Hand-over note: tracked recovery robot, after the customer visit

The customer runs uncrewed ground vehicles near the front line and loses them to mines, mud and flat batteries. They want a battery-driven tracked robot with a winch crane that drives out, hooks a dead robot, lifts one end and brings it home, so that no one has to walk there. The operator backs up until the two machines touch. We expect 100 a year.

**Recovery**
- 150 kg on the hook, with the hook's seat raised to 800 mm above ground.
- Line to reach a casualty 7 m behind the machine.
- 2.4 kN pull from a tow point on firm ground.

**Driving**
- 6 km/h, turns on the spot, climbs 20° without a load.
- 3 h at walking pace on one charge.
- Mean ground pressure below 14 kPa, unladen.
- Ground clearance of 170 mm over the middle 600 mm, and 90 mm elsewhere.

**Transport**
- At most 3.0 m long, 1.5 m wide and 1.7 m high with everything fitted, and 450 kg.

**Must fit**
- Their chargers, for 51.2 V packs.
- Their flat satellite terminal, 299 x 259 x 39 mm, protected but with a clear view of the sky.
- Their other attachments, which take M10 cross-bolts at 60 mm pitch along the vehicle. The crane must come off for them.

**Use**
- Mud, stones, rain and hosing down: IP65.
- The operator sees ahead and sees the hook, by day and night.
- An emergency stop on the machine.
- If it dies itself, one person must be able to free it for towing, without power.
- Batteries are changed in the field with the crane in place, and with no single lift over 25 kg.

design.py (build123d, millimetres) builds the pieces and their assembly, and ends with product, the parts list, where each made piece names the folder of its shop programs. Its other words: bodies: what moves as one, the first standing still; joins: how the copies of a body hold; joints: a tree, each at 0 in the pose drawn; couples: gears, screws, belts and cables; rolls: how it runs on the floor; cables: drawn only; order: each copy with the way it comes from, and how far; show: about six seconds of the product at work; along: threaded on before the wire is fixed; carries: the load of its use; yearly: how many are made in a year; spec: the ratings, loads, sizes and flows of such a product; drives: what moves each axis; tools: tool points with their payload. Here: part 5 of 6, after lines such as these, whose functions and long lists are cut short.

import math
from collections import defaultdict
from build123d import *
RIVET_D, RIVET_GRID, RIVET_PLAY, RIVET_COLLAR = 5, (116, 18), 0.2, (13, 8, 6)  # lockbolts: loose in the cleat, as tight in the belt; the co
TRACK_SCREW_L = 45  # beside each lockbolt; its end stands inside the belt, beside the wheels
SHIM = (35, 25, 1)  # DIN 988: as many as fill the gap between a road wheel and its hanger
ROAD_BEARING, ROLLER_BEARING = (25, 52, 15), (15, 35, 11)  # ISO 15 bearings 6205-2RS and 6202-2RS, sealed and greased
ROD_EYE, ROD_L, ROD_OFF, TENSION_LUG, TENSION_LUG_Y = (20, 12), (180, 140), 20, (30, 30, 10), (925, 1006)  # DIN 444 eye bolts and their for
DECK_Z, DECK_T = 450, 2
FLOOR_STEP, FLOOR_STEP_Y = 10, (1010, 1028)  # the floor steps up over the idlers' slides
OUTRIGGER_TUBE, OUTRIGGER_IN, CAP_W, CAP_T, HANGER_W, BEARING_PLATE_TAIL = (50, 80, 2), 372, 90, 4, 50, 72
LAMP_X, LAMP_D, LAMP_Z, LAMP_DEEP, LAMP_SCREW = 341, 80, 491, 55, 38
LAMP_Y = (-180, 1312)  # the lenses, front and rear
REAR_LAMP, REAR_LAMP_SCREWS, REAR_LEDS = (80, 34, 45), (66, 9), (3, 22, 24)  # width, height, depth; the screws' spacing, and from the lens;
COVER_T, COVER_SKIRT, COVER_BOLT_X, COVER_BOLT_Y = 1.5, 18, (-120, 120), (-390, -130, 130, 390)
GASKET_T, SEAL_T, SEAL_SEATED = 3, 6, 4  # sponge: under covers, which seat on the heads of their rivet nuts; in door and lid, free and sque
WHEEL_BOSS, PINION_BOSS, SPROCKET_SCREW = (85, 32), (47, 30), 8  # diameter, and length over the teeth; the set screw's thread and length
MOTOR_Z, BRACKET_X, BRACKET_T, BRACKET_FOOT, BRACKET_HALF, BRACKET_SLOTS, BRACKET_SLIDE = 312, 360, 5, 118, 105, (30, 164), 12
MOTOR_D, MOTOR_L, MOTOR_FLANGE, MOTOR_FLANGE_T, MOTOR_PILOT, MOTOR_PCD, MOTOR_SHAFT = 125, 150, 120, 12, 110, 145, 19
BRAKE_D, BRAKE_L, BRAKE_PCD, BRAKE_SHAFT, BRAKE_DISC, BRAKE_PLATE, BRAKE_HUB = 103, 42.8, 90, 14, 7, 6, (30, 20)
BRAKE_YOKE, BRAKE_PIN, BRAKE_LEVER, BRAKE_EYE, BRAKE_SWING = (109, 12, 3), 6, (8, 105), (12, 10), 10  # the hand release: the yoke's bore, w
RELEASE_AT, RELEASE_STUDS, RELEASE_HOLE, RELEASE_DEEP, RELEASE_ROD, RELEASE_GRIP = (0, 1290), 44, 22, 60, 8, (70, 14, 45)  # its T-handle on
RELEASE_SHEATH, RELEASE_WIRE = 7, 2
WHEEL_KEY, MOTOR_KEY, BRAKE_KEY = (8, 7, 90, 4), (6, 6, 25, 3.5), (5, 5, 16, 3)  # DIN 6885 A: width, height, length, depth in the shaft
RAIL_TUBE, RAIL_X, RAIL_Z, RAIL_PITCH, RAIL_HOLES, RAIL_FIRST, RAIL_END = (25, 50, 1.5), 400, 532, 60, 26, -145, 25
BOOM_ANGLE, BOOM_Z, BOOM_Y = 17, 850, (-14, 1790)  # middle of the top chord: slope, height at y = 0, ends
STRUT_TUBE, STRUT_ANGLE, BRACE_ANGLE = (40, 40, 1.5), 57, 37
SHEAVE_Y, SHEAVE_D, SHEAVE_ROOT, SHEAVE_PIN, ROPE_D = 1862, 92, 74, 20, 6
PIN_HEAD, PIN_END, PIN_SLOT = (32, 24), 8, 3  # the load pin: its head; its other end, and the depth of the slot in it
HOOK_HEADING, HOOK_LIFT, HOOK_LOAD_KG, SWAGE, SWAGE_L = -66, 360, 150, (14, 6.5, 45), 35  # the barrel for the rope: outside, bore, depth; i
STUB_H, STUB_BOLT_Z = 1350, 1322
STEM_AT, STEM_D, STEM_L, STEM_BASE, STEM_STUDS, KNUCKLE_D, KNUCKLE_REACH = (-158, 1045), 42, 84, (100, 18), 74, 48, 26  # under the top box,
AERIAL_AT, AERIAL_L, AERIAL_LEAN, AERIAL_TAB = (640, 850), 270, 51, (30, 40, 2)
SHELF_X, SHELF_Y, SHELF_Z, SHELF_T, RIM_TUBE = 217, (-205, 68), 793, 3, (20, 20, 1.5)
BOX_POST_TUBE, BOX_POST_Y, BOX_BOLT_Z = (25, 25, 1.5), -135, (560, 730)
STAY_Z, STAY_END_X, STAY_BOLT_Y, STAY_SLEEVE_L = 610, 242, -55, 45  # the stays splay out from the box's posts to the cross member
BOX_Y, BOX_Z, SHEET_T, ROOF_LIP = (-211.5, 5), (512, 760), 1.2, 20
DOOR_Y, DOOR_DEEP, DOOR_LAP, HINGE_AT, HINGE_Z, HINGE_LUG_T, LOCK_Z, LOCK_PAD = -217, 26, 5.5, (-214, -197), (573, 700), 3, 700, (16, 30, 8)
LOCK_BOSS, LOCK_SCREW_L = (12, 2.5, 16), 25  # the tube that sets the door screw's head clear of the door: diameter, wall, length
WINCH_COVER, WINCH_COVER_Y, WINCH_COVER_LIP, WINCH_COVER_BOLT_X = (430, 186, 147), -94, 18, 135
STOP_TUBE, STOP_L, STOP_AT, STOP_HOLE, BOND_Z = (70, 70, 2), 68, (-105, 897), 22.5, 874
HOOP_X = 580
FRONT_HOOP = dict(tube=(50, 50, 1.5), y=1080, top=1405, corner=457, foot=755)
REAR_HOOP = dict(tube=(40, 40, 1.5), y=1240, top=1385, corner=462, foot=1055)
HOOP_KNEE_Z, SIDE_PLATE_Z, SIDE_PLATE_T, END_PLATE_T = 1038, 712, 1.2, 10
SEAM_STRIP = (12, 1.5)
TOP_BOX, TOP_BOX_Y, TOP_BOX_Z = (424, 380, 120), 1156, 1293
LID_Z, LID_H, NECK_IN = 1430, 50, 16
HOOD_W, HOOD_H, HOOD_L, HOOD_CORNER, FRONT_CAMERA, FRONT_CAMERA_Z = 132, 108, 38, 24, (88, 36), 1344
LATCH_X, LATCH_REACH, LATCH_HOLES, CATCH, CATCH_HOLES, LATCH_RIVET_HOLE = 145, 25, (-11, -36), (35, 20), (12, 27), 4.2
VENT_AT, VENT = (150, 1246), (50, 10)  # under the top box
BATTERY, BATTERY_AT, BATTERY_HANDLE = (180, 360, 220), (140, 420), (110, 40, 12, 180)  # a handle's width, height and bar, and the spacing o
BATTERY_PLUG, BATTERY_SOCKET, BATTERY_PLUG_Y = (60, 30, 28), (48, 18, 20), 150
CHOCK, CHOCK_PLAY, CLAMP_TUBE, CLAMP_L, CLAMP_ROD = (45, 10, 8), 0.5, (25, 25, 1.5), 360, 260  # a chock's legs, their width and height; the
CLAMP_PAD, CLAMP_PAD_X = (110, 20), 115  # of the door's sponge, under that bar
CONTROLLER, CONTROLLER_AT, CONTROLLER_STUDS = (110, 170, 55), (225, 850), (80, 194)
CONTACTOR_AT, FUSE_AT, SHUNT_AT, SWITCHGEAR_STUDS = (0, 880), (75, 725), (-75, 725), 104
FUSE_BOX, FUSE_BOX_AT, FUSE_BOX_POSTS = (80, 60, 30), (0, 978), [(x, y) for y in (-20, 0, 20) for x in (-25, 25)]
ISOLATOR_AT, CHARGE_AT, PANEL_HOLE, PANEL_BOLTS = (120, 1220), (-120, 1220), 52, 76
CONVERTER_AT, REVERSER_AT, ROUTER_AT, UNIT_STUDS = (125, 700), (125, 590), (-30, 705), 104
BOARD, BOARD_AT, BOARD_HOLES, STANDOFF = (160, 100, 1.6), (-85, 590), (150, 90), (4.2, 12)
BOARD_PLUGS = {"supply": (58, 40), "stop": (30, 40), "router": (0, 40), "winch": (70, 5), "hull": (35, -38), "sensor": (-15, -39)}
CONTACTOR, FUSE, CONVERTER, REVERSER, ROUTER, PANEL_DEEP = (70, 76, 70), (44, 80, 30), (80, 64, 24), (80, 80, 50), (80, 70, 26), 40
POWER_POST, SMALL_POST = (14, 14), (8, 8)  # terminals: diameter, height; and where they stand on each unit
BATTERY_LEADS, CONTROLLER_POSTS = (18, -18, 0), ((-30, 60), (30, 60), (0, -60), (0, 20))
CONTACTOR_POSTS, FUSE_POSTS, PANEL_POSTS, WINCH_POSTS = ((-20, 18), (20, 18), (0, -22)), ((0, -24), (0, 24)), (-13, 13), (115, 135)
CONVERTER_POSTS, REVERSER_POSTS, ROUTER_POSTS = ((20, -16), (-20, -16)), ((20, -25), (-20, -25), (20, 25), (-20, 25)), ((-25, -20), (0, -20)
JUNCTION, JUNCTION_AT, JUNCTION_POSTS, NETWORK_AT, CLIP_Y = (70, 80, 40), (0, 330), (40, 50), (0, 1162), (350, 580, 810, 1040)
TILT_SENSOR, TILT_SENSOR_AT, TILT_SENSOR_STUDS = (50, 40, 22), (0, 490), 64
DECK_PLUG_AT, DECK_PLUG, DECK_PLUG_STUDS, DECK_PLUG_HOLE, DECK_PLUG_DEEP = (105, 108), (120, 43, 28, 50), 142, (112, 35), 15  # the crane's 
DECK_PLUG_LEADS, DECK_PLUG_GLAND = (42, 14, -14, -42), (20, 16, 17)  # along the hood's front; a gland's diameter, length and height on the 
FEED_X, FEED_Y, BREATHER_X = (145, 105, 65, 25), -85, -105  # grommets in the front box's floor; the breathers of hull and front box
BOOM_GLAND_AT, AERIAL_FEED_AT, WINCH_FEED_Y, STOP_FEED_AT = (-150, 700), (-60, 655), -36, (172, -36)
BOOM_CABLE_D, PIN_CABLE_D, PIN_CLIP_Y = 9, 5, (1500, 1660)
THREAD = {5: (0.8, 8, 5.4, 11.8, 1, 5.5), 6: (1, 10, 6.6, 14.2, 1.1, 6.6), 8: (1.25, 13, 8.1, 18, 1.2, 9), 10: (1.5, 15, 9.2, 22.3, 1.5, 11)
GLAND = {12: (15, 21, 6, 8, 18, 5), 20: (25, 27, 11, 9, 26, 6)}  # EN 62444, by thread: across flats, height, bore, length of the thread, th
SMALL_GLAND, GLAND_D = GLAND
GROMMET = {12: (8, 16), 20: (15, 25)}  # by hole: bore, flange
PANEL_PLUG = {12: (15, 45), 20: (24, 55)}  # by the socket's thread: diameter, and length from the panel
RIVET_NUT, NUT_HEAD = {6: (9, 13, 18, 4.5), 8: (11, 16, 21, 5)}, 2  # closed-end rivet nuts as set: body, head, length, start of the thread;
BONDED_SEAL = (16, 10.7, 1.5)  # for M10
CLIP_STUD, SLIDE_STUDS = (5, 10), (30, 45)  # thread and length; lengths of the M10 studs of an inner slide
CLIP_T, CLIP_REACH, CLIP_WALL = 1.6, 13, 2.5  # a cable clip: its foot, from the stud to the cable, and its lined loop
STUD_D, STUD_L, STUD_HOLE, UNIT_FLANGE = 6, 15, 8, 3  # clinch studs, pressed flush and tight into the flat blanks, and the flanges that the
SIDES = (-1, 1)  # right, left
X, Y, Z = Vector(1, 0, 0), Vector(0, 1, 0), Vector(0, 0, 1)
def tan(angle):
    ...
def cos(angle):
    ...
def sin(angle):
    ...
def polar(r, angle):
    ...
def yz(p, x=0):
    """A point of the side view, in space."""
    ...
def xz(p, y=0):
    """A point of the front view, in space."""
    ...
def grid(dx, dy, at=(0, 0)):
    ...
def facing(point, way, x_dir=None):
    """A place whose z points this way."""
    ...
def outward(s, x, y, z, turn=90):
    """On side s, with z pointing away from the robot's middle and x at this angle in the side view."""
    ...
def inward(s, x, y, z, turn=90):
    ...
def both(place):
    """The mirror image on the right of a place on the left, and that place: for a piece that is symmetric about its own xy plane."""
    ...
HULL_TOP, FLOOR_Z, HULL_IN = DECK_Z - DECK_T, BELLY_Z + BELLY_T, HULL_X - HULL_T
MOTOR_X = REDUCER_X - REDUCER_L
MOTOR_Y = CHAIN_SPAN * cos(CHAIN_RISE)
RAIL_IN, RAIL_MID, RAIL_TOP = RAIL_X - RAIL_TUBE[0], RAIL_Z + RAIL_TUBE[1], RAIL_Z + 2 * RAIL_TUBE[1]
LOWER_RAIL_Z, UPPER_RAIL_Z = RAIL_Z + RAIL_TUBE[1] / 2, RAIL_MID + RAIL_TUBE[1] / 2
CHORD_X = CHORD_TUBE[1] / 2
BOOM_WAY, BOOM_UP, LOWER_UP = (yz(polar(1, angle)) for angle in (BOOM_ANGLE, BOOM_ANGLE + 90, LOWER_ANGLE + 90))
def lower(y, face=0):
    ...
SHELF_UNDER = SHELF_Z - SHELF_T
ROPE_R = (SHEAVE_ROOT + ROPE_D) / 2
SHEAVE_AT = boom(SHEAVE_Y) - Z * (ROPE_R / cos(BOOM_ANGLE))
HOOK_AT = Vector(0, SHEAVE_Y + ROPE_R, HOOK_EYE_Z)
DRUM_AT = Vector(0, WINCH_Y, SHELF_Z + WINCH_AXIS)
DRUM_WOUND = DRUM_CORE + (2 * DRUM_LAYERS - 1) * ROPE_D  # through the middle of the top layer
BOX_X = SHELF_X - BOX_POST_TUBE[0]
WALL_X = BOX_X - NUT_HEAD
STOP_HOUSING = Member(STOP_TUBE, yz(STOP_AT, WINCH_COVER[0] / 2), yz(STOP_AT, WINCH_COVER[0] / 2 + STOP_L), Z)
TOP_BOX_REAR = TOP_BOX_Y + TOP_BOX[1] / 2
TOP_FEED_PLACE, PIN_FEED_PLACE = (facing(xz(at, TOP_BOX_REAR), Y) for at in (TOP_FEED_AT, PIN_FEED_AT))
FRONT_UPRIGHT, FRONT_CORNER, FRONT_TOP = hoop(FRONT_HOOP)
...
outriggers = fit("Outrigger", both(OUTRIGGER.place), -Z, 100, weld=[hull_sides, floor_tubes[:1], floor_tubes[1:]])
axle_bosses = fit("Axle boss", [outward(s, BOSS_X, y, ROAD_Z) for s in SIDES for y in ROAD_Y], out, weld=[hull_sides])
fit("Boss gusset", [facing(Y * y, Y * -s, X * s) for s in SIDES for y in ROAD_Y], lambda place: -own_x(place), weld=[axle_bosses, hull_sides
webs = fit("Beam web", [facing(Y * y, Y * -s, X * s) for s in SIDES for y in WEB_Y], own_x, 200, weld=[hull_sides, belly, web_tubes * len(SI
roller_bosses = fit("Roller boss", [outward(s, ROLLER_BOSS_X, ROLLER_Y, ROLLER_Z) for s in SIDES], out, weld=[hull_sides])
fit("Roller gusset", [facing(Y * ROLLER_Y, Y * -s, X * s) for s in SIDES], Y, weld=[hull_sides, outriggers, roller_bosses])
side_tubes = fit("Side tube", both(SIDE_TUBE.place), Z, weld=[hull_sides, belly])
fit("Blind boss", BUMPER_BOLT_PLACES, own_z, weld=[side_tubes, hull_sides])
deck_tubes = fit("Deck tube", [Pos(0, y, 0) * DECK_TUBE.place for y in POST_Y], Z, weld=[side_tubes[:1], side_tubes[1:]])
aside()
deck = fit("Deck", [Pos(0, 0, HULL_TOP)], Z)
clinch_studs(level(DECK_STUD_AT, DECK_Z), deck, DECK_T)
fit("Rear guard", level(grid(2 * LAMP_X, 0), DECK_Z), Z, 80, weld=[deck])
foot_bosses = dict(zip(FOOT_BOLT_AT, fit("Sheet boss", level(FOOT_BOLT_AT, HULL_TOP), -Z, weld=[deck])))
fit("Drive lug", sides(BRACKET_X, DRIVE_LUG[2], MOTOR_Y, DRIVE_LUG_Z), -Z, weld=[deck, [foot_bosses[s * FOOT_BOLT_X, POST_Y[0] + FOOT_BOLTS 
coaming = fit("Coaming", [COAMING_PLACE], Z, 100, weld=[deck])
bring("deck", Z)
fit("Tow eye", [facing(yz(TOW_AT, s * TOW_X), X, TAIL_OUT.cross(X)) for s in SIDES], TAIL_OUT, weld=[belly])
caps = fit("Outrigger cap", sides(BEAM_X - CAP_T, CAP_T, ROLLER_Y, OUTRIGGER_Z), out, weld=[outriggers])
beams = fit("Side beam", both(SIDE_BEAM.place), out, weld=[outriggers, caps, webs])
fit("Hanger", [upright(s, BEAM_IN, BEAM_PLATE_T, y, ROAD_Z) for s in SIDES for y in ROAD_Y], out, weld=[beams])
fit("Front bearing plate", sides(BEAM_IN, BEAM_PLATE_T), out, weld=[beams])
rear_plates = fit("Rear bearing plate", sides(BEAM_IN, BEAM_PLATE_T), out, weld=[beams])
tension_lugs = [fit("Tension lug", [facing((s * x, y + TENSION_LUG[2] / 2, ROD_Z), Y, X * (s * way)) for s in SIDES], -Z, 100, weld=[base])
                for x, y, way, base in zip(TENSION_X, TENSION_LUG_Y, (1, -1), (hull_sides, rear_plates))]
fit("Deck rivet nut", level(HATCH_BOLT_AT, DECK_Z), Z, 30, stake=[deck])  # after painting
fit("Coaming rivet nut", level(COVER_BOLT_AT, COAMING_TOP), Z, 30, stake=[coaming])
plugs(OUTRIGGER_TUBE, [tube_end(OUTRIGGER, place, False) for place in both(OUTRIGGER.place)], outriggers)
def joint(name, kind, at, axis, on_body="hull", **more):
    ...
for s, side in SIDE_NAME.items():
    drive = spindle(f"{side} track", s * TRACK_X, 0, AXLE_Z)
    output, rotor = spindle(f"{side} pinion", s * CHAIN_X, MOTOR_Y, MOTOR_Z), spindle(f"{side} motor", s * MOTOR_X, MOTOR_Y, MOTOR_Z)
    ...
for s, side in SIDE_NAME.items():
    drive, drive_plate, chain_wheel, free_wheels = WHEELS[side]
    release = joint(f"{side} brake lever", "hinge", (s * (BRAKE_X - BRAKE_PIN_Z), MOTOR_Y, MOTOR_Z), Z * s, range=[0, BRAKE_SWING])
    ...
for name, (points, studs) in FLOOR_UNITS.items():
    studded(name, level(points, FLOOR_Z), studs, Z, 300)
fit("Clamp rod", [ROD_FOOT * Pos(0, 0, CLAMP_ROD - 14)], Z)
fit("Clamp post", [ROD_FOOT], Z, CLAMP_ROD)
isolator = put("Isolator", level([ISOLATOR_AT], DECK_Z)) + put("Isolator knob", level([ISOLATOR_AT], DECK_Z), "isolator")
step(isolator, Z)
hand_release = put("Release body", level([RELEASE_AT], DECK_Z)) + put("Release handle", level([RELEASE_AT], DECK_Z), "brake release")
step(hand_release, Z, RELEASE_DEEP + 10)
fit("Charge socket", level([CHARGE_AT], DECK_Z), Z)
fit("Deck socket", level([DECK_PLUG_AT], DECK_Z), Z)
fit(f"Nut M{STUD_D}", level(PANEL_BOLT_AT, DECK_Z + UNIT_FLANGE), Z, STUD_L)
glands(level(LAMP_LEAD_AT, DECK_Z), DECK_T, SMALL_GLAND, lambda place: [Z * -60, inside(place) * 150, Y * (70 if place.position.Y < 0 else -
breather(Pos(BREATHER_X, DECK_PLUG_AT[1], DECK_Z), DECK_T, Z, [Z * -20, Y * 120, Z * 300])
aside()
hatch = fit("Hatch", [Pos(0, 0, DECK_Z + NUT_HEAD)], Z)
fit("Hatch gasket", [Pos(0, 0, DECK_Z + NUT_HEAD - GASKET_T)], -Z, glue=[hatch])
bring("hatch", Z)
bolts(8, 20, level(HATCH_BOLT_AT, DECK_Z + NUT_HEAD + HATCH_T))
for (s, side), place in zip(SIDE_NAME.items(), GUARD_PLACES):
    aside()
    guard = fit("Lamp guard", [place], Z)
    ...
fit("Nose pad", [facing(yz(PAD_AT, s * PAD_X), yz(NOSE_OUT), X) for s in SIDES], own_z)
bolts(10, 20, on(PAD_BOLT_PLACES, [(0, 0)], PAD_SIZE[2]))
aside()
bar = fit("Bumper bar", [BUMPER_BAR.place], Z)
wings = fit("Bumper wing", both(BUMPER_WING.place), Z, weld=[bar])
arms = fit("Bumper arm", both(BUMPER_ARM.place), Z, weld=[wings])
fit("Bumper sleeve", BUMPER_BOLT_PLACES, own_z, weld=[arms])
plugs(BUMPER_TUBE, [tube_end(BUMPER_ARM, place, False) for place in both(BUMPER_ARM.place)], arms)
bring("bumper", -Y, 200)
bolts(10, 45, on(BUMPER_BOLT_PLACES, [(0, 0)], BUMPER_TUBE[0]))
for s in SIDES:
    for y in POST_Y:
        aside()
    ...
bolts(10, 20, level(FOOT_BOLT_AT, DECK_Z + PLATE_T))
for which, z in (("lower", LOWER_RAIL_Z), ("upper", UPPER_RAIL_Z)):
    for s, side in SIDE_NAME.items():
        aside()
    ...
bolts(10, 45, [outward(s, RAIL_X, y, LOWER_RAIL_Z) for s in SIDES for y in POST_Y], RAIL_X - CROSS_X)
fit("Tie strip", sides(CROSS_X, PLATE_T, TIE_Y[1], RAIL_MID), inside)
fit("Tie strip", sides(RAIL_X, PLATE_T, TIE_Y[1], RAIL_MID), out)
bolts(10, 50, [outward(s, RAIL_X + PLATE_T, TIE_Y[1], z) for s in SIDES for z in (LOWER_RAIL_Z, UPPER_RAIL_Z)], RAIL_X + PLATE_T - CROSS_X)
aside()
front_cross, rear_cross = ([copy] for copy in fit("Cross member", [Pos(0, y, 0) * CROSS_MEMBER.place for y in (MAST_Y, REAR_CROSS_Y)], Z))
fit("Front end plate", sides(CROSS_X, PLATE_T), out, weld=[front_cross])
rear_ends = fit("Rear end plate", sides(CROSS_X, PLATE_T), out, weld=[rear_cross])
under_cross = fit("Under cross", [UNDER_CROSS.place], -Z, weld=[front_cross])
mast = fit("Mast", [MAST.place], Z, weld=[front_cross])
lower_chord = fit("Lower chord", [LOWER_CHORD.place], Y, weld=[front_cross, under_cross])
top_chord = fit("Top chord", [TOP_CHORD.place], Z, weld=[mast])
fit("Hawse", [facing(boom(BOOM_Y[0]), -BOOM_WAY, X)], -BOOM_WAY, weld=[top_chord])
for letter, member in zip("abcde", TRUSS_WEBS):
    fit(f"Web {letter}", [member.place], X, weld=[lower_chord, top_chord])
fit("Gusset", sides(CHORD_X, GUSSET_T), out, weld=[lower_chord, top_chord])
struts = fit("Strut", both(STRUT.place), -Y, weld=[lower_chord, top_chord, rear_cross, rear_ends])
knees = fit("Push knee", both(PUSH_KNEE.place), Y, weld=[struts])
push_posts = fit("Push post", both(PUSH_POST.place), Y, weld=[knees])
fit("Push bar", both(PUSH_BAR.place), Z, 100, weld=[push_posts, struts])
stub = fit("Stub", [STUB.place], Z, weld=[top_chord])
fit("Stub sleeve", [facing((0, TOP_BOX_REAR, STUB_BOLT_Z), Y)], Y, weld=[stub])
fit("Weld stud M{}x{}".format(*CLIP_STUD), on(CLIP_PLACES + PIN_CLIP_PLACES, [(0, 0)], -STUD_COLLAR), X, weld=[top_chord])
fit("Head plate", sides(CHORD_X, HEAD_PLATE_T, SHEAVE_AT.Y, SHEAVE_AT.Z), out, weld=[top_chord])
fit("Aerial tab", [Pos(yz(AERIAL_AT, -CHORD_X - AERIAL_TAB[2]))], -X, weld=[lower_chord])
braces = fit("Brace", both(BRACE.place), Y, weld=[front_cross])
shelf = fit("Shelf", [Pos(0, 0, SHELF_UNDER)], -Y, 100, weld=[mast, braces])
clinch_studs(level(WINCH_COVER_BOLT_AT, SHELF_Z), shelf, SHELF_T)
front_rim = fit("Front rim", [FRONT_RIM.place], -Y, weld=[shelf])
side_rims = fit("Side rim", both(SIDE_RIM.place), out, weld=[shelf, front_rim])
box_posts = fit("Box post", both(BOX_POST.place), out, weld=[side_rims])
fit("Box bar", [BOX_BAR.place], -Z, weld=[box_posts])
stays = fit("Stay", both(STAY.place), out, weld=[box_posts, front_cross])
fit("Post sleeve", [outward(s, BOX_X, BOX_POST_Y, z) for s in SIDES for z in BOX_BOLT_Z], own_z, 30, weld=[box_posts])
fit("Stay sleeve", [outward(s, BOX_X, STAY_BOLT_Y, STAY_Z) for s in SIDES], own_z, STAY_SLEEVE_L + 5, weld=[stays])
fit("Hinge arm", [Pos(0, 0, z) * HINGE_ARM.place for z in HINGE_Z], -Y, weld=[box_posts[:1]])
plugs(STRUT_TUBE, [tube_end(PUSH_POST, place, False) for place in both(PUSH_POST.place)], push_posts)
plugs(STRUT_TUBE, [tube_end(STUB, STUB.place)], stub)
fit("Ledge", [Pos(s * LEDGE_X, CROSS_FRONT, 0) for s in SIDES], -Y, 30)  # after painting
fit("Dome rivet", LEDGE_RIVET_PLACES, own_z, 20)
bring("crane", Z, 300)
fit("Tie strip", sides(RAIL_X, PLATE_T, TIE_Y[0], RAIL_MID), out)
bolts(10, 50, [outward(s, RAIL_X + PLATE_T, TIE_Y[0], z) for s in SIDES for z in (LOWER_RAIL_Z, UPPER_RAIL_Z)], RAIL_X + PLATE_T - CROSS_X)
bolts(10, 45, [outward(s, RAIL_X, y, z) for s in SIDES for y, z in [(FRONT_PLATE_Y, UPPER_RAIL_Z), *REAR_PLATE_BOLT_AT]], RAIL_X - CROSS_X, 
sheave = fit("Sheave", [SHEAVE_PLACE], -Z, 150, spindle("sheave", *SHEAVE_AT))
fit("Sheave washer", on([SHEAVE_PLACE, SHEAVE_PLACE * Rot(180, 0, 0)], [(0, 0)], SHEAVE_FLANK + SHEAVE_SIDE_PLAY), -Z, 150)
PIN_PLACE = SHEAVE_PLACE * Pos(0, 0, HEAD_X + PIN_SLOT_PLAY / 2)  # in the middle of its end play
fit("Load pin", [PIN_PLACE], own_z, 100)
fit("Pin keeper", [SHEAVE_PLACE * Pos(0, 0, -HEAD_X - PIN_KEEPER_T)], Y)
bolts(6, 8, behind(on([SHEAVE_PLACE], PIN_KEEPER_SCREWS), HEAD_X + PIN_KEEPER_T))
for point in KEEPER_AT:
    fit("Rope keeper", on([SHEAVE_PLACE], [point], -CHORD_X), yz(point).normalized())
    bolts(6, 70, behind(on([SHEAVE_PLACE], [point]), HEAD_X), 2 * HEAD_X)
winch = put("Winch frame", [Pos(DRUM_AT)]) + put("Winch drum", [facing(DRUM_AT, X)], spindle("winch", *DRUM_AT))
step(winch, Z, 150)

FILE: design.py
bolts(8, 16, behind(level(WINCH_BOLT_AT, SHELF_UNDER), 0))
grommets(min(GROMMET), SHELF_T, level(WINCH_FEED_AT, SHELF_Z), shelf)
plugged(SMALL_GLAND, level([STOP_FEED_AT], SHELF_Z), SHELF_T, [Z * -60, Y * -400])
aside()
stem = fit("Hook stem", [Pos(HOOK_AT) * Rot(0, 0, HOOK_HEADING + 30)], Z, body="hook")
tines = fit("Hook tine", [Pos(HOOK_AT) * Rot(0, 0, HOOK_HEADING + 120 * k) * Rot(90, 0, 0) for k in range(3)], own_x, body="hook", weld=[stem])
bring("hook", -Z)
fit(f"Cable clip {BOOM_CABLE_D}", CLIP_PLACES, X)
fit(f"Cable clip {PIN_CABLE_D}", PIN_CLIP_PLACES, X)
fit("Lock nut M5", on(CLIP_PLACES + PIN_CLIP_PLACES, [(0, 0)], CLIP_T), X)
fit("Aerial", [AERIAL_PLACE], own_z, 20)
fit("Nut M8", behind([AERIAL_PLACE], AERIAL_TAB[2]), own_z, 14)

# ---- Front box with its electrics, door and winch cover
BACK_Y = BOX_Y[1] - SHEET_T


def on_back(at, y=BACK_Y):
    return [facing(xz(at, y), -Y, X)]


BOARD_PLACE = on_back(BOARD_AT, BOX_Y[1] - STANDOFF[1])
aside()
box = fit("Front box", [BOX_PLACE], Y)
roof = fit("Box roof", [Pos(0, 0, BOX_Z[1] - SHEET_T)], Z, weld=[box])
fit("Lock pad", [outward(1, WALL_X, LOCK_Y, LOCK_Z, 0)], X, weld=[box])
clinch_studs([place for at in BOX_STUD_AT for place in on_back(at)], box, SHEET_T)
fit("Standoff", on(on_back(BOARD_AT, BOX_Y[1]), grid(*BOARD_HOLES)), Y, 20, press=[box])
fit("Box rivet nut", [outward(s, WALL_X, y, z) for s in SIDES for y, z in BOX_BOLT_AT], own_z, 30, stake=[box])
for name, at in BOX_UNITS.items():
    studded(name, on_back(at), (UNIT_STUDS, 0), [Y * -STUD_L, X * -25, Y * -250])
fit("Control board", BOARD_PLACE, -Y, 250)
fit("Board screw", on(BOARD_PLACE, grid(*BOARD_HOLES), BOARD[2]), -Y, 250)
glands([facing(xz(BOOM_GLAND_AT, BOX_Y[1]), Y)], SHEET_T)
bring("front box", -Y, 300)
grommets(max(GROMMET), SHEET_T, level([(x, FEED_Y) for x in FEED_X], BOX_Z[0] + SHEET_T), box)
grommets(min(GROMMET), SHEET_T, on_back(AERIAL_FEED_AT), box)
grommets(min(GROMMET), SHEET_T, behind(level([*WINCH_FEED_AT, STOP_FEED_AT], BOX_Z[1]), SHEET_T), roof)
breather(facing((BREATHER_X, FEED_Y, BOX_Z[0]), -Z), SHEET_T, [Z * -40, Y * -400], [Z * 14, Y * -300])
DECK_PLUG_PLACE = Pos(*DECK_PLUG_AT, DECK_Z + DECK_PLUG[2])
fit("Deck plug", [DECK_PLUG_PLACE], Z, 25)
bolts(8, 40, [outward(s, SHELF_X, BOX_POST_Y, z) for s in SIDES for z in BOX_BOLT_Z])
bolts(8, 60, [outward(s, BOX_X + STAY_SLEEVE_L, STAY_BOLT_Y, STAY_Z) for s in SIDES], bolt_way=backed_out(62, Z * 300))
HINGE_HALF = RIM_TUBE[1] / 2 + 0.2 + HINGE_LUG_T
aside()
door = fit("Door", [DOOR_PLACE], Y, body="door")
fit("Hinge lug", [Pos(*HINGE_AT, z + end * (HINGE_HALF - HINGE_LUG_T / 2)) for z in HINGE_Z for end in SIDES], -X, body="door", weld=[door])
fit("Lock boss", [outward(1, DOOR_X, LOCK_Y, LOCK_Z)], X, body="door", weld=[door])
fit("Door seal", [DOOR_PLACE * Pos(0, 0, SHEET_T)], Y, body="door", glue=[door])
bring("door", -Y, 100)
fit("Hinge pin", level([HINGE_AT], HINGE_Z[0] + HINGE_HALF) + level([HINGE_AT], HINGE_Z[1] + HINGE_HALF), Z, 42)
fit("Lock nut M6", behind(AT["Hinge pin"], 2 * HINGE_HALF + 0.3), own_z, 20)
UNLOCKED = (LOCK_SCREW_L + 1) * 360
fit("Door screw", [outward(1, DOOR_X + LOCK_BOSS[2], LOCK_Y, LOCK_Z)], X, LOCK_SCREW_L + 2, "door screw")
joint("door screw", "screw", (DOOR_X, LOCK_Y, LOCK_Z), X, pitch=THREAD[6][0], range=[0, UNLOCKED], comes_out=True)
joint("door", "hinge", (*HINGE_AT, BOX_MID_Z), -Z, range=[0, 163], after={"door screw": UNLOCKED}, holds_by="hand")
aside()
winch_cover = fit("Winch cover", [WINCH_COVER_PLACE], Z)
housing = fit("Stop housing", [STOP_HOUSING.place], X, weld=[winch_cover])
grommets(min(GROMMET), SHEET_T, [outward(1, WINCH_COVER[0] / 2, *STOP_AT)], winch_cover)
bolts(6, 12, [BOND_PLACE], STOP_TUBE[2], nut_way=backed_out(12, X * 60))
button = put("Stop body", [STOP_PLACE]) + put("Stop head", [STOP_PLACE], "stop button")
step(button, Y)
joint("stop button", "slide", STOP_PLACE.position, -Y, range=[0, 5], holds_by=button)
fit("Stop nut", behind([STOP_PLACE], STOP_TUBE[2]), [Y * -12, X * 60])
fit("Stop contacts", [STOP_PLACE], [Y * -5, X * 60])
plugs(STOP_TUBE, [tube_end(STOP_HOUSING, STOP_HOUSING.place)], housing)
bring("winch cover", Z, 160)
fit(f"Nut M{STUD_D}", level(WINCH_COVER_BOLT_AT, SHELF_Z + SHEET_T), Z, STUD_L)

# ---- The hoops with the top box, welded (MAG), lowered over the crane
aside()
top_box = fit("Top box", [TOP_BOX_PLACE], Z)
clinch_studs(level(grid(UNIT_STUDS, 0, NETWORK_AT), TOP_BOX_Z + SHEET_T) + on([STEM_PLACE], grid(STEM_STUDS, 0)), top_box, SHEET_T)
front_top, rear_top = (fit(name, [member.place], X, 700, weld=[top_box]) for name, member in (("Front top", FRONT_TOP), ("Rear top", REAR_TOP)))
fit("Packer", [PACKER.place], Z, weld=[rear_top])
rim = fit("Top box rim", [Pos(0, TOP_BOX_Y, TOP_BOX_RIM_Z)], Z, weld=[top_box])
necks = [fit("Neck", [Pos(0, TOP_BOX_Y, TOP_BOX_RIM_Z + SHEET_T) * Rot(0, 0, turn)], Z, 80, weld=[rim]) for turn in (0, 180)]
join(*necks, "weld")
fit("Camera hood", [FRONT_CAMERA_PLACE * Pos(0, -FRONT_CAMERA[0] / 2 - 2, 0)], -Y, weld=[top_box])
legs = {}
for name, last, members in (("Front", front_top, dict(corner=FRONT_CORNER, upright=FRONT_UPRIGHT, leg=FRONT_LEG, foot=FRONT_FOOT)),
                            ("Rear", rear_top, dict(corner=REAR_CORNER, upright=REAR_UPRIGHT, leg=REAR_LEG, shin=REAR_SHIN, foot=REAR_FOOT))):
    for part, member in members.items():
        last = legs[name, part] = fit(f"{name} {part}", both(member.place), out, weld=[last])
    fit("Foot plate", sides(RAIL_X, END_PLATE_T, member.plane.origin.Y, LOWER_RAIL_Z), inside, weld=[last])
fit("Side plate", sides(HOOP_X, SIDE_PLATE_T), out)  # after painting
fit("Dome rivet", [outward(s, HOOP_X + SIDE_PLATE_T, at.X, at.Y) for s in SIDES for at in FRONT_RIVET_AT + REAR_RIVET_AT], own_z, 20)
fit("Seam strip", sides(HOOP_X + SIDE_PLATE_T, SEAM_STRIP[1]), out)
fit("Dome rivet", [outward(s, HOOP_X + SIDE_PLATE_T + SEAM_STRIP[1], at.X, at.Y) for s in SIDES for at in SEAM_RIVET_AT], own_z, 20)
for name, member in (("Front", FRONT_FOOT), ("Rear", REAR_FOOT)):
    plugs(member.section, [tube_end(member, place) for place in both(member.place)], legs[name, "foot"])
bring("hoops", Z, 1000)
bolts(10, 35, [inward(s, RAIL_IN, size["foot"], LOWER_RAIL_Z) for s in SIDES for size in (FRONT_HOOP, REAR_HOOP)], bolt_way=backed_out(60, Z * 200))
bolts(10, 55, [facing((0, TOP_BOX_REAR - SHEET_T, STUB_BOLT_Z), -Y)], STRUT_TUBE[0] + SHEET_T, backed_out(200, Z * 200), sealed=True)
step([copy for part in ("", " glass", " lights") for copy in put(f"Front camera{part}", [FRONT_CAMERA_PLACE])], -Y)  # its own gasket, not drawn, shuts the holes behind it
bolts(6, 12, behind(on([FRONT_CAMERA_PLACE], FRONT_CAMERA_SCREWS), SHEET_T), bolt_way=backed_out(45, Z * 200))
for d, place in ((GLAND_D, TOP_FEED_PLACE), (SMALL_GLAND, PIN_FEED_PLACE)):
    plugged(d, [place], SHEET_T, [Y * (TOP_BOX_Y - TOP_BOX_REAR), Z * 250])
step(put("Camera stem", [STEM_PLACE]) + put("Hook camera", [CAMERA_PLACE]), [Z * -STUD_L, X * -250])
fit(f"Nut M{STUD_D}", on([STEM_PLACE], grid(STEM_STUDS, 0), UNIT_FLANGE), own_z, STEM_BASE[1])
fit("Box vent", behind(level([VENT_AT], TOP_BOX_Z), 0), -Z, 14)
fit(f"Gland nut M{GLAND_D}", level([VENT_AT], TOP_BOX_Z + SHEET_T), from_top_box)
studded("Network switch", level([NETWORK_AT], TOP_BOX_Z + SHEET_T), (UNIT_STUDS, 0), Z, 200)
fit("Satellite terminal", [Pos(0, (FRONT_HOOP["y"] + REAR_HOOP["y"]) / 2, FRONT_HOOP["top"])], Z, 100)
fit("Tapping screw", [Pos(x, y, z + 4) for x, y, z in TERMINAL_SCREW_AT], Z, 100)
for place in LATCH_PLACES:
    step([copy for part in ("base", "lever", "bail") for copy in put(f"Latch {part}", [place])], own_z(place))
fit("Blind rivet", on(LATCH_RIVETS, [(0, 0)], 1.2), own_z, 20)
aside()
lid = fit("Lid", [LID_PLACE], Z)
fit("Catch", on(LATCH_PLACES, [(LATCH_REACH, 0)]), own_z)
fit("Blind rivet", on(CATCH_RIVETS, [(0, 0)], 1.2), own_z, 20)
fit("Window", [Pos(0, TOP_BOX_Y, LID_Z + LID_H)], Z, glue=[lid])  # on an elastic polyurethane bead, drawn without thickness
fit("Lid gasket", [LID_PLACE * Pos(0, 0, SHEET_T)], -Z, glue=[lid])
bring("lid", Z, 80)
BENCHES[0][-1]["aside"] = {f"Latch bail-{k + 1}": numbers(own_z(place) * 20) for k, place in enumerate(LATCH_PLACES)}  # swung open

# ---- Battery packs and cover go on last, with the crane in place: each pack in from its side and then down beside the boom, the cover from the rear
packs = fit("Battery", BATTERY_PLACES, lambda place: [Z * 400, out(place) * 600])
aside()

clamp_bar = fit("Clamp bar", [CLAMP_BAR.place], Z)
fit("Rail sleeve", [Pos(0, BATTERY_AT[1], CLAMP_Z)], Z, 30, weld=[clamp_bar])
fit("Clamp pad", level(grid(2 * CLAMP_PAD_X, 0, (0, BATTERY_AT[1])), CLAMP_Z - SEAL_T), -Z, glue=[clamp_bar])
bring("clamp bar", [Z * 190, X * 700])
fit("Nut M10", [Pos(0, BATTERY_AT[1], CLAMP_Z + CLAMP_TUBE[1])], [Z * 190, X * 700])
fit("Battery plug", on(BATTERY_PLACES, [(0, BATTERY_PLUG_Y)], BATTERY[2]), Z, press=[packs])
aside()
cover = fit("Battery cover", [COVER_PLACE], Z)
fit("Cover gasket", [Pos(0, 0, COAMING_TOP + NUT_HEAD - GASKET_T)], -Z, glue=[cover])
bring("battery cover", [Z * 2 * COVER_SKIRT, Y * 1400])
bolts(6, 16, level(COVER_BOLT_AT, COVER_PLACE.position.Z))


# 48 V rail, 125 A: two packs (51.2 V, 50 Ah, each with an 80 A fuse inside; 16 mm2) - main fuse - isolator - contactor - two motor controllers (55 A, 110 A peak).
#   All that the main fuse guards is 25 mm2, up to the controllers and the fuse box. It returns through the shunt, which counts the charge.
# Fuse box, for the thinner branches: contactor - 60 A - winch reverser (16 mm2); isolator - 20 A - converter (6 mm2); main fuse - 40 A - charge socket (6 mm2).
# 24 V rail, 15 A: converter - control board, which splits it by three fuses: 5 A for logic, router, boom cable and sensors; 4 A for the stop circuit; 3 A for the lamps.
# Track motors: each from its controller by one cable with three phases, Hall sensors and thermistor.
# Winch motor: from the reverser, through its own limit switch; the reverser's two coils hang on the board's outputs UP and DOWN.
# Load limiter: the load pin gives the rope's pull and direction, the tilt sensor the hull's pitch, and the board works out the moment about the idlers.
#   It drops UP at 1.1 times the hook's rated load, or at 70% of the moment that lifts the front (1.0 kN on a rope led aft), and holds the tracks' acceleration inside the same limit.
#   If the hull rears by 3 degrees under load, it stops winch and tracks, and allows only paying out and backing up. Without both sensors the winch won't pull.
#   A casualty that needs more is towed from the tow eyes.
# Brakes (1 A each), contactor coil, front and rear lamps: board outputs - hull harness - junction box - a two-core cable to each.
# CAN: load pin - top box - boom cable - board - junction box with the tilt sensor - left controller - right controller - shunt - packs. A controller stops after 0.5 s without a command.
# Hand release, to push or tow the robot without power: the T-handle's Bowden cable draws both brake levers together, its sheath bearing on the right one and its wire on the left.
#   The handle's switch lies in the feed of the contactor coil, so that the tracks get no power while the brakes are held off.
# Stop button: its contacts lie in the 24 V feed of the contactor coil, both brakes and the winch coils.
# Cameras and satellite terminal: router - boom cable (24 V, Ethernet and CAN) - network switch - a cable to each. Aerial: coaxial cable from the router.
# Plugs: the crane parts from the hull at the deck plug, the hoops from the crane at the top box, the winch cover from the shelf, and each pack at its top.
#   On the control board each lead has a plug of another family, which fits no other header.
CABLES = []
RED, DARK = "red plastic", "black rubber"


def cable(d, finish, *corners, bend=3.3, ends_on="hull"):
    """Straight runs, with a bend of so many diameters' radius at each corner."""
    points = [Vector(p) for p in corners]
    ways = [(b - a).normalized() for a, b in zip(points, points[1:])]
    through = [("hull", points[0], ways[0])]
    for corner, before, after in zip(points[1:], ways, ways[1:]):
        run = bend * d * tan(before.get_angle(after) / 2)
        through += [("hull", corner - before * run, before), ("hull", corner + after * run, after)]
    CABLES.append({"d": d, "finish": finish, "through": [[body, numbers(p, 2), numbers(way)] for body, p, way in through + [(ends_on, points[-1], ways[-1])]]})


def terminals(name, size, posts, post, copy=0):
    """The middle of each of a unit's terminals."""
    return [(AT[name][copy] * Pos(x, y, size[2] + post[1] / 2)).position for x, y in posts]


def lug(terminal, way, length, post=POWER_POST):
    """The first two corners of a cable that leaves a terminal this way."""
    return [terminal + way * (post[0] / 2), terminal + way * length]


pack_plugs = [place.position + Z * (BATTERY_PLUG[2] / 2) for place in AT["Battery plug"]]
right_pack, left_pack = ([plug + Vector(x, BATTERY_PLUG[1] / 2) for x in BATTERY_LEADS] for plug in pack_plugs)  # plus, minus, CAN
fuse_in, fuse_out = terminals("Fuse", FUSE, FUSE_POSTS, POWER_POST)
shunt_in, shunt_out = terminals("Shunt", FUSE, FUSE_POSTS, POWER_POST)
switched, live, coil = terminals("Contactor", CONTACTOR, CONTACTOR_POSTS, POWER_POST)
(right_plus, right_minus, right_motor, right_can), (left_plus, left_minus, left_motor, left_can) = (terminals("Motor controller", CONTROLLER, CONTROLLER_POSTS, POWER_POST, k) for k in (0, 1))
isolator_in, isolator_out, charge_minus, charge_plus = (Vector(x + off, y, DECK_Z - PANEL_DEEP - POWER_POST[1] / 2) for x, y in (ISOLATOR_AT, CHARGE_AT) for off in PANEL_POSTS)
converter_minus, converter_plus = terminals("Converter", CONVERTER, CONVERTER_POSTS, SMALL_POST)
winch_plus, winch_minus, *winch_out = terminals("Winch reverser", REVERSER, REVERSER_POSTS, SMALL_POST)
router_boom, router_aerial, router_board = terminals("Router", ROUTER, ROUTER_POSTS, SMALL_POST)
network_hook, network_terminal, network_camera = terminals("Network switch", ROUTER, ROUTER_POSTS, SMALL_POST)
winch_in, winch_fused, converter_fused, converter_in, charge_fused, charge_in = terminals("Fuse box", FUSE_BOX, FUSE_BOX_POSTS, SMALL_POST)
junction = terminals("Junction box", JUNCTION, grid(*JUNCTION_POSTS), SMALL_POST)
tilt, = terminals("Tilt sensor", TILT_SENSOR, [(0, 0)], SMALL_POST)
under_deck = [Vector(DECK_PLUG_AT[0] + x, DECK_PLUG_AT[1], DECK_Z - DECK_PLUG_DEEP) for x in DECK_PLUG_LEADS]
board_pad = {name: (BOARD_PLACE[0] * Pos(x, y, BOARD[2])).position for name, (x, y) in BOARD_PLUGS.items()}
HIGH, MIDDLE, LOW, AISLE = 397, 383, 250, 283  # heights of the cable runs in the hull, and their x beside the battery
AFT = LOW + FLOOR_STEP

for finish, near, far, post, lane, drop in ((RED, left_pack[0], right_pack[0], fuse_in, 668, 400), (DARK, right_pack[1], left_pack[1], shunt_in, 700, 420)):  # over the deck tube
    cable(8, finish, near, (near.X, post.Y, near.Z), *lug(post, X * math.copysign(1, post.X), abs(near.X - post.X))[::-1])
    cable(8, finish, far, (far.X, lane, far.Z), (post.X, lane, drop), *lug(post, Z, 65)[::-1])
cable(9, RED, *lug(fuse_out, Y, 60), (isolator_in.X, 900, fuse_out.Z), *lug(isolator_in, -Z, isolator_in.Z - fuse_out.Z)[::-1])
cable(9, RED, *lug(isolator_out, -Z, isolator_out.Z - live.Z), (isolator_out.X, live.Y + 100, live.Z), *lug(live, Y, 100)[::-1])
cable(9, RED, *lug(switched, Y, 70), *lug(right_plus, Y, 70)[::-1])
cable(9, RED, *lug(switched, Z, 50), *lug(left_plus, Z, 65)[::-1])
cable(9, DARK, *lug(shunt_out, Y, 70), *lug(right_minus, X, 75)[::-1])
cable(9, DARK, *lug(shunt_out, Z, 75), (left_minus.X, 800, 350), *lug(left_minus, Z, 50)[::-1])
cable(9, RED, *lug(switched, -X, 45), *lug(winch_in, -X, 50, SMALL_POST)[::-1])
cable(9, RED, *lug(live, X, 45), *lug(converter_in, X, 45, SMALL_POST)[::-1])
cable(9, RED, *lug(fuse_out, -X, 50), (55, 830, LOW), (88, 930, LOW), *lug(charge_in, X, 63, SMALL_POST)[::-1])
cable(6, RED, *lug(charge_plus, -Z, charge_plus.Z - AFT), (charge_plus.X, 1100, AFT), *lug(charge_fused, -X, 82, SMALL_POST)[::-1])
cable(6, DARK, *lug(charge_minus, -Z, charge_minus.Z - AFT), (charge_minus.X, 820, AFT), *lug(shunt_out, -X, 58)[::-1])
for socket, d, finish, start, side, lane in zip(under_deck, (8, 8, 6), (RED, DARK, RED), (lug(winch_fused, X, 55, SMALL_POST), lug(right_minus, Z, HIGH - right_minus.Z), lug(converter_fused, -X, 65, SMALL_POST)), (1, -1, -1), (0, 0, 12)):
    cable(d, finish, *start, (side * 140 + 4 * lane, 740, HIGH), (side * AISLE + lane, 580, HIGH), (side * AISLE + lane, 225 - lane, HIGH),
          (socket.X, 200 - 2 * lane - 25 * (side < 0), HIGH), (socket.X, socket.Y, HIGH), socket)
cable(10, DARK, (*JUNCTION_AT, FLOOR_Z + JUNCTION[2]), (*JUNCTION_AT, 378), (0, 150, 378), (under_deck[3].X, under_deck[3].Y, 392), under_deck[3])
for x, feed, d, finish, end in zip(DECK_PLUG_LEADS, FEED_X, (8, 8, 6, 10), (RED, DARK, RED, DARK), (
        lug(winch_plus, -Y, winch_plus.Y - FEED_Y, SMALL_POST), lug(winch_minus, -Y, winch_minus.Y - FEED_Y, SMALL_POST),
        [*lug(converter_plus, -Y, 45, SMALL_POST), (FEED_X[2], FEED_Y, 620)], [board_pad["hull"], board_pad["hull"] - Y * 55, (FEED_X[3], FEED_Y, board_pad["hull"].Z)])):  # from the hood, over the hatch and up into the front box
    gland = (DECK_PLUG_PLACE * Pos(x, -DECK_PLUG[1] / 2 - DECK_PLUG_GLAND[1], DECK_PLUG_GLAND[2])).position
    cable(d, finish, gland, gland - Y * 40, (feed, FEED_Y + 60, 475), (feed, FEED_Y, 475), *end[::-1])
for s, post, k in ((-1, right_motor, 0), (1, left_motor, 2)):
    motor_box = Vector(s * (MOTOR_X - MOTOR_L / 2), MOTOR_Y + MOTOR_D / 2 + 15, MOTOR_Z)
    cable(14, "orange plastic", *lug(post, -Y, 80), (s * 292, 600, MOTOR_Z), (s * 292, 225, MOTOR_Z), (motor_box.X, 225, MOTOR_Z), motor_box)
    box_front, box_rear = (Vector(s * 20, JUNCTION_AT[1] + end * JUNCTION[1] / 2, LOW) for end in SIDES)
    cable(5, DARK, *[yz(Vector(MOTOR_Y, MOTOR_Z) + polar(r, -45), s * 40) for r in (BRAKE_D / 2, (MOTOR_Z - LOW) / sin(45))], (s * 40, 200, LOW), box_front - Y * 50, box_front)
    front, rear = Vector(s * LAMP_X, LAMP_Y[0] + LAMP_DEEP, LAMP_Z), Vector(s * LAMP_X, LAMP_Y[1] - REAR_LAMP[2], REAR_LAMP_Z)
    (_, front_y), (_, rear_y) = LAMP_LEAD_AT[::2]
    cable(5, DARK, front, (front.X, front_y, LAMP_Z), (front.X, front_y, MIDDLE), (s * 180, 0, MIDDLE), (s * 180, 150, MIDDLE), (junction[k].X, 235, 360), *lug(junction[k], Z, 360 - junction[k].Z, SMALL_POST)[::-1])
    cable(5, DARK, rear, (rear.X, rear_y, rear.Z), (rear.X, rear_y, MIDDLE), (s * 310, 1100, MIDDLE), (s * 310, 228, MIDDLE), (s * 36, 228, MIDDLE), *lug(junction[k + 1], Z, MIDDLE - junction[k + 1].Z, SMALL_POST)[::-1])
    end = [(0, 680, LOW), (0, 770, LOW), *lug(coil, -Y, 50)[::-1]] if s < 0 else [(150, 640, LOW), (150, 780, LOW), *lug(left_can, -X, 75)[::-1]]
    cable(5, DARK, box_rear, box_rear + Y * 25, (s * 33, 430, LOW), (s * 33, 640, LOW), *end)
right_eye, left_eye = ((place * Pos(BRAKE_LEVER[1], 0, -BRAKE_EYE[1] / 2)).position for place in AT["Brake lever"])

cable(RELEASE_SHEATH, DARK, (*RELEASE_AT, DECK_Z - RELEASE_DEEP), (*RELEASE_AT, 325), (-255, 1000, 345), (-255, right_eye.Y, 345), (-125, right_eye.Y, 345), right_eye - X * 30, right_eye, bend=8, ends_on="right brake lever")
CABLES.append({"d": RELEASE_WIRE, "finish": "bright steel",  # from the handle's rod, through that sheath and the right lever's eye
               "through": [["brake release", [*RELEASE_AT, DECK_Z - RELEASE_DEEP + 10], [0, 0, -1]], *CABLES[-1]["through"], ["left brake lever", numbers(left_eye, 2), [1, 0, 0]]]})
cable(5, DARK, (RELEASE_AT[0], RELEASE_AT[1] - RELEASE_HOLE / 2 + 0.5, HIGH), *lug(coil, Z, HIGH - coil.Z)[::-1])
cable(5, DARK, *lug(left_can, Z, 32), (0, 815, 332), *lug(right_can, Z, 32)[::-1])
cable(5, DARK, *lug(right_can, X, 70), (-155, 720, 285), (SHUNT_AT[0] - 60, SHUNT_AT[1] - 10, 256), (SHUNT_AT[0] - FUSE[0] / 2, SHUNT_AT[1] - 10, 256))
cable(5, DARK, (SHUNT_AT[0] + FUSE[0] / 2, SHUNT_AT[1] - 10, 258), (-20, SHUNT_AT[1] - 10, 258), (-20, pack_plugs[0].Y, 258), (-20, pack_plugs[0].Y, pack_plugs[0].Z), pack_plugs[0] + X * (BATTERY_PLUG[0] / 2))
cable(5, DARK, *[pack[2] + Vector(0, *bend) for pack, way in ((right_pack, 1), (left_pack, -1)) for bend in ((0, 0), (25, 0), (45, 20))[::way]])
cable(5, DARK, *lug(tilt, -Y, 35, SMALL_POST), (-18, 430, tilt.Z), (-18, JUNCTION_AT[1] + JUNCTION[1] / 2, tilt.Z))
cable(4, DARK, *lug(winch_minus, X, 20, SMALL_POST), (REVERSER_AT[0], -70, 590), (converter_minus.X, -70, 650), *lug(converter_minus, -Y, 40, SMALL_POST)[::-1])
cable(6, DARK, (CONVERTER_AT[0] - CONVERTER[0] / 2, -12, 680), (45, -12, 680), (15, -45, 650), board_pad["supply"] - Y * 45, board_pad["supply"])
cable(5, DARK, (REVERSER_AT[0] - REVERSER[0] / 2, -35, board_pad["winch"].Z), board_pad["winch"] - Y * 27, board_pad["winch"])
cable(5, DARK, *lug(router_board, -Y, 30, SMALL_POST), board_pad["router"] - Y * 50, board_pad["router"])
cable(5, DARK, board_pad["sensor"], board_pad["sensor"] - Y * 40, board_pad["sensor"] + (0, -40, 90), *lug(router_boom, -X, 45, SMALL_POST)[::-1])  # joins the boom cable
for finish, post, (x, y) in zip((RED, DARK), winch_out, WINCH_FEED_AT[::-1]):
    cable(6.5, finish, *lug(post, Z, 22, SMALL_POST), (x, y, 668), (x, y, DRUM_AT.Z + 48), (x, DRUM_AT.Y + 4, DRUM_AT.Z + 48))
cable(5, DARK, board_pad["stop"], board_pad["stop"] - Y * 100, (STOP_FEED_AT[0], -100, 715), (*STOP_FEED_AT, 715), (*STOP_FEED_AT, SHELF_Z - GLAND[SMALL_GLAND][3]))
cable(5, DARK, (*STOP_FEED_AT, SHELF_Z + PANEL_PLUG[SMALL_GLAND][1]), (*STOP_FEED_AT, 860), (150, -16, 885), (70, -16, 885), (70, -16, 925), (194, -16, 925),
      (194, -60, STOP_AT[1]), (194, *STOP_AT), (STOP_PLACE.position.X - 10, *STOP_AT))  # with a loop, to lift the cover and reach the plug
cable(3, "green plastic", (STOP_PLACE.position.X - 25, *STOP_AT), BOND_PLACE.position + (-5, 6, 3))  # a core of the stop lead bonds the cover
cable(4, DARK, *lug(router_aerial, -Y, 25, SMALL_POST), xz(AERIAL_FEED_AT, -51), xz(AERIAL_FEED_AT, 90), lower(250) - X * (CHORD_X + 3), lower(520) - X * (CHORD_X + 3),
      AERIAL_PLACE.position + own_z(AERIAL_PLACE) * 8 - Y * 45, AERIAL_PLACE.position + own_z(AERIAL_PLACE) * 8 - Y * 8)
COIL_AT, COIL_R = Vector(-245, 82, 780), (52, 36)  # the spare length, tied behind the right brace
coil_turns = [COIL_AT + xz(polar((COIL_R[0] + (COIL_R[1] - COIL_R[0]) * k / 14) / cos(22.5), 45 * k - 45)) + Y * 1.4 * k for k in range(15)]
on_boom, on_head = ([(place * Pos(clip_loop(d))).position for place in places] for d, places in ((BOOM_CABLE_D, CLIP_PLACES), (PIN_CABLE_D, PIN_CLIP_PLACES)))
(boom_plug, boom_socket), (pin_plug, pin_socket) = ([place.position + Y * y for y in (PANEL_PLUG[d][1], -GLAND[d][3])] for d, place in ((GLAND_D, TOP_FEED_PLACE), (SMALL_GLAND, PIN_FEED_PLACE)))
cable(BOOM_CABLE_D, DARK, *lug(router_boom, -Y, 45, SMALL_POST), xz(BOOM_GLAND_AT, -71), xz(BOOM_GLAND_AT, 75), (-182, 85, 624), (-225, 82, 690), *coil_turns,
      (-215, 118, 725), (32, 130, 760), on_boom[0] - BOOM_WAY * 130, on_boom[-1] + BOOM_WAY * 25, (36, 1190, 1226), (boom_plug.X, 1330, 1258), boom_plug + (0, 45, -64), boom_plug + Y * 45, boom_plug)
cable(6, DARK, boom_socket, boom_socket - Y * 50, (boom_socket.X, NETWORK_AT[1] + 22, 1312), (ROUTER[0] / 2, NETWORK_AT[1] + 22, 1312))
cable(4, DARK, boom_socket - X * 6, boom_socket - (6, 40, 0), pin_socket - Y * 41, pin_socket)
pin_lead = (PIN_PLACE * Pos(-PANEL_PLUG[SMALL_GLAND][1], 0, PIN_HEAD[1] / 2)).position
cable(PIN_CABLE_D, DARK, pin_plug, pin_plug + Y * 25, on_head[0] - BOOM_WAY * 25, on_head[-1] + BOOM_WAY * 20, pin_lead - Y * 90, pin_lead)
cable(5, DARK, *lug(network_camera, -Y, 60, SMALL_POST), (0, 1020, FRONT_CAMERA_Z), FRONT_CAMERA_PLACE.position)
cable(5, DARK, *lug(network_terminal, Z, FRONT_HOOP["top"] - network_terminal.Z, SMALL_POST))
cable(5, DARK, *lug(network_hook, -X, 60, SMALL_POST), (*STEM_AT, network_hook.Z), STEM_PLACE.position)
# The stem's barrel is swaged onto the rope, but drawn as turned
ROPE_STARTS, ROPE_LEAVES = DRUM_AT - BOOM_UP * (DRUM_WOUND / 2), numbers(SHEAVE_AT + Y * ROPE_R)
CABLES += [{"d": ROPE_D, "finish": "bright steel", "through": [["hull", numbers(ROPE_STARTS), numbers((SHEAVE_AT + BOOM_UP * ROPE_R - ROPE_STARTS).normalized())],
                                                              *[["hull", numbers(SHEAVE_AT + yz(polar(ROPE_R, angle))), numbers(yz(polar(1, angle - 90)))] for angle in (90 + BOOM_ANGLE, 54)],
                                                              ["hull", ROPE_LEAVES, [0, 0, -1]], ["hook", numbers(HOOK_AT + Z * SWAGE_L), [0, 0, -1]]]}]

def placed(name, piece):
    return [place * piece for place in AT[name]]


if __name__ == "__main__":
    assembly = Compound(children=[
        *placed("Belly", make_belly()),  # Belly
        *placed("Chock", make_chock()),  # Chock
        *placed("Blind boss", make_blind_boss()),  # Blind boss
        *placed("Sheet boss", make_sheet_boss()),  # Sheet boss
        *placed("Keel wall", make_keel_wall()),  # Keel wall
        *placed("Floor rib", make_floor_rib()),  # Floor rib
        *placed("Floor tube", make_floor_tube()),  # Floor tube
        *placed("Cheek strip", make_cheek_strip()),  # Cheek strip
        *placed("Outrigger", make_outrigger()),  # Outrigger
        *placed("Plug 50x80", make_plug(OUTRIGGER_TUBE)),  # Plug 50x80
        *placed("Axle boss", make_axle_boss()),  # Axle boss
        *placed("Boss gusset", make_boss_gusset()),  # Boss gusset
        *placed("Beam web", make_beam_web()),  # Beam web
        *placed("Hull side", make_hull_side()),  # Hull side
        *placed("Seal housing", make_seal_housing()),  # Seal housing
        *placed("Roller boss", make_roller_boss()),  # Roller boss
        *placed("Roller gusset", make_roller_gusset()),  # Roller gusset
        *placed("Side tube", make_side_tube()),  # Side tube
        *placed("Deck tube", make_deck_tube()),  # Deck tube
        *placed("Deck", make_deck()),  # Deck
        *placed("Drive lug", make_drive_lug()),  # Drive lug
        *placed("Coaming", make_coaming()),  # Coaming
        *placed("Lamp guard", make_lamp_guard()),  # Lamp guard
        *placed("Rear guard", make_rear_guard()),  # Rear guard
        *placed("Guard tab", make_guard_tab()),  # Guard tab
        *placed("Tow eye", make_tow_eye()),  # Tow eye
        *placed("Outrigger cap", make_outrigger_cap()),  # Outrigger cap
        *placed("Side beam", make_side_beam()),  # Side beam
        *placed("Hanger", make_hanger()),  # Hanger
        *placed("Front bearing plate", make_front_bearing_plate()),  # Front bearing plate
        *placed("Rear bearing plate", make_rear_bearing_plate()),  # Rear bearing plate
        *placed("Tension lug", make_tension_lug()),  # Tension lug
        *placed("Deck rivet nut", make_rivet_nut(8, DECK_T)),  # Deck rivet nut
        *placed("Coaming rivet nut", make_rivet_nut(6, SHEET_T)),  # Coaming rivet nut
        *placed("Shaft seal", make_shaft_seal()),  # Shaft seal
        *placed("Piloted housing", make_piloted_housing()),  # Piloted housing
        *placed("Piloted outer ring", make_unit_outer_ring()),  # Piloted outer ring
        *placed("Piloted inner ring", make_unit_inner_ring()),  # Piloted inner ring
        *placed("Unit housing", make_unit_housing()),  # Unit housing
        *placed("Unit outer ring", make_unit_outer_ring()),  # Unit outer ring
        *placed("Unit inner ring", make_unit_inner_ring()),  # Unit inner ring
        *placed("End hub", make_end_hub()),  # End hub
        *placed("Spoked disc", make_spoked_disc()),  # Spoked disc
        *placed("Tie ring", make_tie_ring()),  # Tie ring
        *placed("Drive plate", make_drive_plate()),  # Drive plate
        *placed("Guide ring", make_guide_ring()),  # Guide ring
        *placed("End rim", make_end_rim()),  # End rim
        *placed("Drive shaft", make_drive_shaft()),  # Drive shaft
        *placed("Key 8x7x90", make_key(WHEEL_KEY)),  # Key 8x7x90
        *placed("Bolt M10x35", make_bolt(10, 35)),  # Bolt M10x35
        *placed("Nut M10", make_nut(10)),  # Nut M10
        *placed("Set screw M6x5", make_set_screw(6, 5)),  # Set screw M6x5
        *placed("Inner slide", make_inner_slide()),  # Inner slide
        *placed("Weld stud M10x30", make_weld_stud(10, SLIDE_STUDS[0])),  # Weld stud M10x30
        *placed("Weld stud M10x45", make_weld_stud(10, SLIDE_STUDS[1])),  # Weld stud M10x45
        *placed("Eye bolt M10x180", make_eye_bolt(ROD_L[0])),  # Eye bolt M10x180
        *placed("Eye bolt M10x140", make_eye_bolt(ROD_L[1])),  # Eye bolt M10x140
        *placed("Washer M10", make_washer(20, 10.5, 2)),  # Washer M10
        *placed("Eye screw", make_hex_screw(10, 25, 16, 6.4)),  # Eye screw
        *placed("Outer slide", make_outer_slide()),  # Outer slide
        *placed("Idler shaft", make_idler_shaft()),  # Idler shaft
        *placed("Guide bush", make_guide_bush()),  # Guide bush
        *placed("Road hub", make_road_hub()),  # Road hub
        *placed("Road disc", make_road_disc()),  # Road disc
        *placed("Inner road disc", make_inner_road_disc()),  # Inner road disc
        *placed("Road rim", make_road_rim()),  # Road rim
        *placed("Tyre", make_tyre()),  # Tyre
        *placed("Road bearing outer ring", make_bearing_outer(ROAD_BEARING, 33.6)),  # Road bearing outer ring
        *placed("Road bearing inner ring", make_bearing_inner(ROAD_BEARING, 33.6)),  # Road bearing inner ring
        *placed("Road spacer", make_road_spacer()),  # Road spacer
        *placed("Circlip", make_circlip()),  # Circlip
        *placed("Shim", make_washer(*SHIM)),  # Shim
        *placed("Road axle", make_road_axle()),  # Road axle
        *placed("Top roller", make_top_roller()),  # Top roller
        *placed("Roller bearing outer ring", make_bearing_outer(ROLLER_BEARING, 21.4)),  # Roller bearing outer ring
        *placed("Roller bearing inner ring", make_bearing_inner(ROLLER_BEARING, 21.4)),  # Roller bearing inner ring
        *placed("Roller spacer", make_roller_spacer()),  # Roller spacer
        *placed("Roller axle", make_roller_axle()),  # Roller axle
        *placed("Chain wheel", make_chain_wheel()),  # Chain wheel
        *placed("Set screw M8x8", make_set_screw(SPROCKET_SCREW, SPROCKET_SCREW)),  # Set screw M8x8
        *placed("Drive bracket", make_drive_bracket()),  # Drive bracket
        *placed("Reducer input", make_reducer_input()),  # Reducer input
        *placed("Reducer output", make_reducer_output()),  # Reducer output
        *placed("Reducer case", make_reducer_case()),  # Reducer case
        *placed("Bolt M10x20", make_bolt(10, 20)),  # Bolt M10x20
        *placed("Pinion", make_pinion()),  # Pinion
        *placed("Motor case", make_motor_case()),  # Motor case
        *placed("Motor rotor", make_motor_rotor()),  # Motor rotor
        *placed("Key 6x6x25", make_key(MOTOR_KEY)),  # Key 6x6x25
        *placed("Key 5x5x16", make_key(BRAKE_KEY)),  # Key 5x5x16
        *placed("Brake body", make_brake_body()),  # Brake body
        *placed("Brake lever", make_brake_lever()),  # Brake lever
        *placed("Brake plate", make_brake_plate()),  # Brake plate
        *placed("Brake rotor", make_brake_rotor()),  # Brake rotor
        *placed("Cap screw M5x50", make_cap_screw(5, 50, 8.5, 5, 4)),  # Cap screw M5x50
        *placed("Cap screw M8x25", make_cap_screw(8, 25, 13, 8, 6)),  # Cap screw M8x25
        *placed("Bolt M8x12", make_bolt(8, 12)),  # Bolt M8x12
        *placed("Bonded seal", make_washer(*BONDED_SEAL)),  # Bonded seal
        *placed("Chain", make_chain()),  # Chain
        *placed("Drain plug", make_drain_plug()),  # Drain plug
        *placed("Belt", make_belt()),  # Belt
        *placed("Cleat", make_cleat()),  # Cleat
        *placed("Lockbolt", make_lockbolt()),  # Lockbolt
        *placed("Track screw", make_button_screw(RIVET_D, TRACK_SCREW_L, 9.5, 2.75, 3)),  # Track screw
        *placed("Track nut", make_nut(RIVET_D)),  # Track nut
        *placed("Tilt sensor", make_tilt_sensor()),  # Tilt sensor
        *placed("Motor controller", make_controller()),  # Motor controller
        *placed("Nut M6", make_nut(6)),  # Nut M6
        *placed("Contactor", make_contactor()),  # Contactor
        *placed("Fuse", make_fuse()),  # Fuse
        *placed("Shunt", make_fuse()),  # Shunt
        *placed("Fuse box", make_fuse_box()),  # Fuse box
        *placed("Junction box", make_junction_box()),  # Junction box
        *placed("Clamp rod", make_rod()),  # Clamp rod
        *placed("Clamp post", make_clamp_post()),  # Clamp post
        *placed("Isolator", make_isolator()),  # Isolator
        *placed("Isolator knob", make_isolator_knob()),  # Isolator knob
        *placed("Release body", make_release_body()),  # Release body
        *placed("Release handle", make_release_handle()),  # Release handle
        *placed("Charge socket", make_charge_socket()),  # Charge socket
        *placed("Deck socket", make_deck_socket()),  # Deck socket
        *placed("Deck plug", make_deck_plug()),  # Deck plug
        *placed("Gland M12", make_gland(12)),  # Gland M12
        *placed("Gland nut M12", make_hex_nut(12, *GLAND[12][4:])),  # Gland nut M12
        *placed("Lamp", make_lamp()),  # Lamp
        *placed("Lamp optic", make_lamp_optic()),  # Lamp optic
        *placed("Rear lamp", make_rear_lamp()),  # Rear lamp
        *placed("Rear lamp optic", make_rear_lamp_optic()),  # Rear lamp optic
        *placed("Bolt M6x12", make_bolt(6, 12)),  # Bolt M6x12
        *placed("Nose pad", make_nose_pad()),  # Nose pad
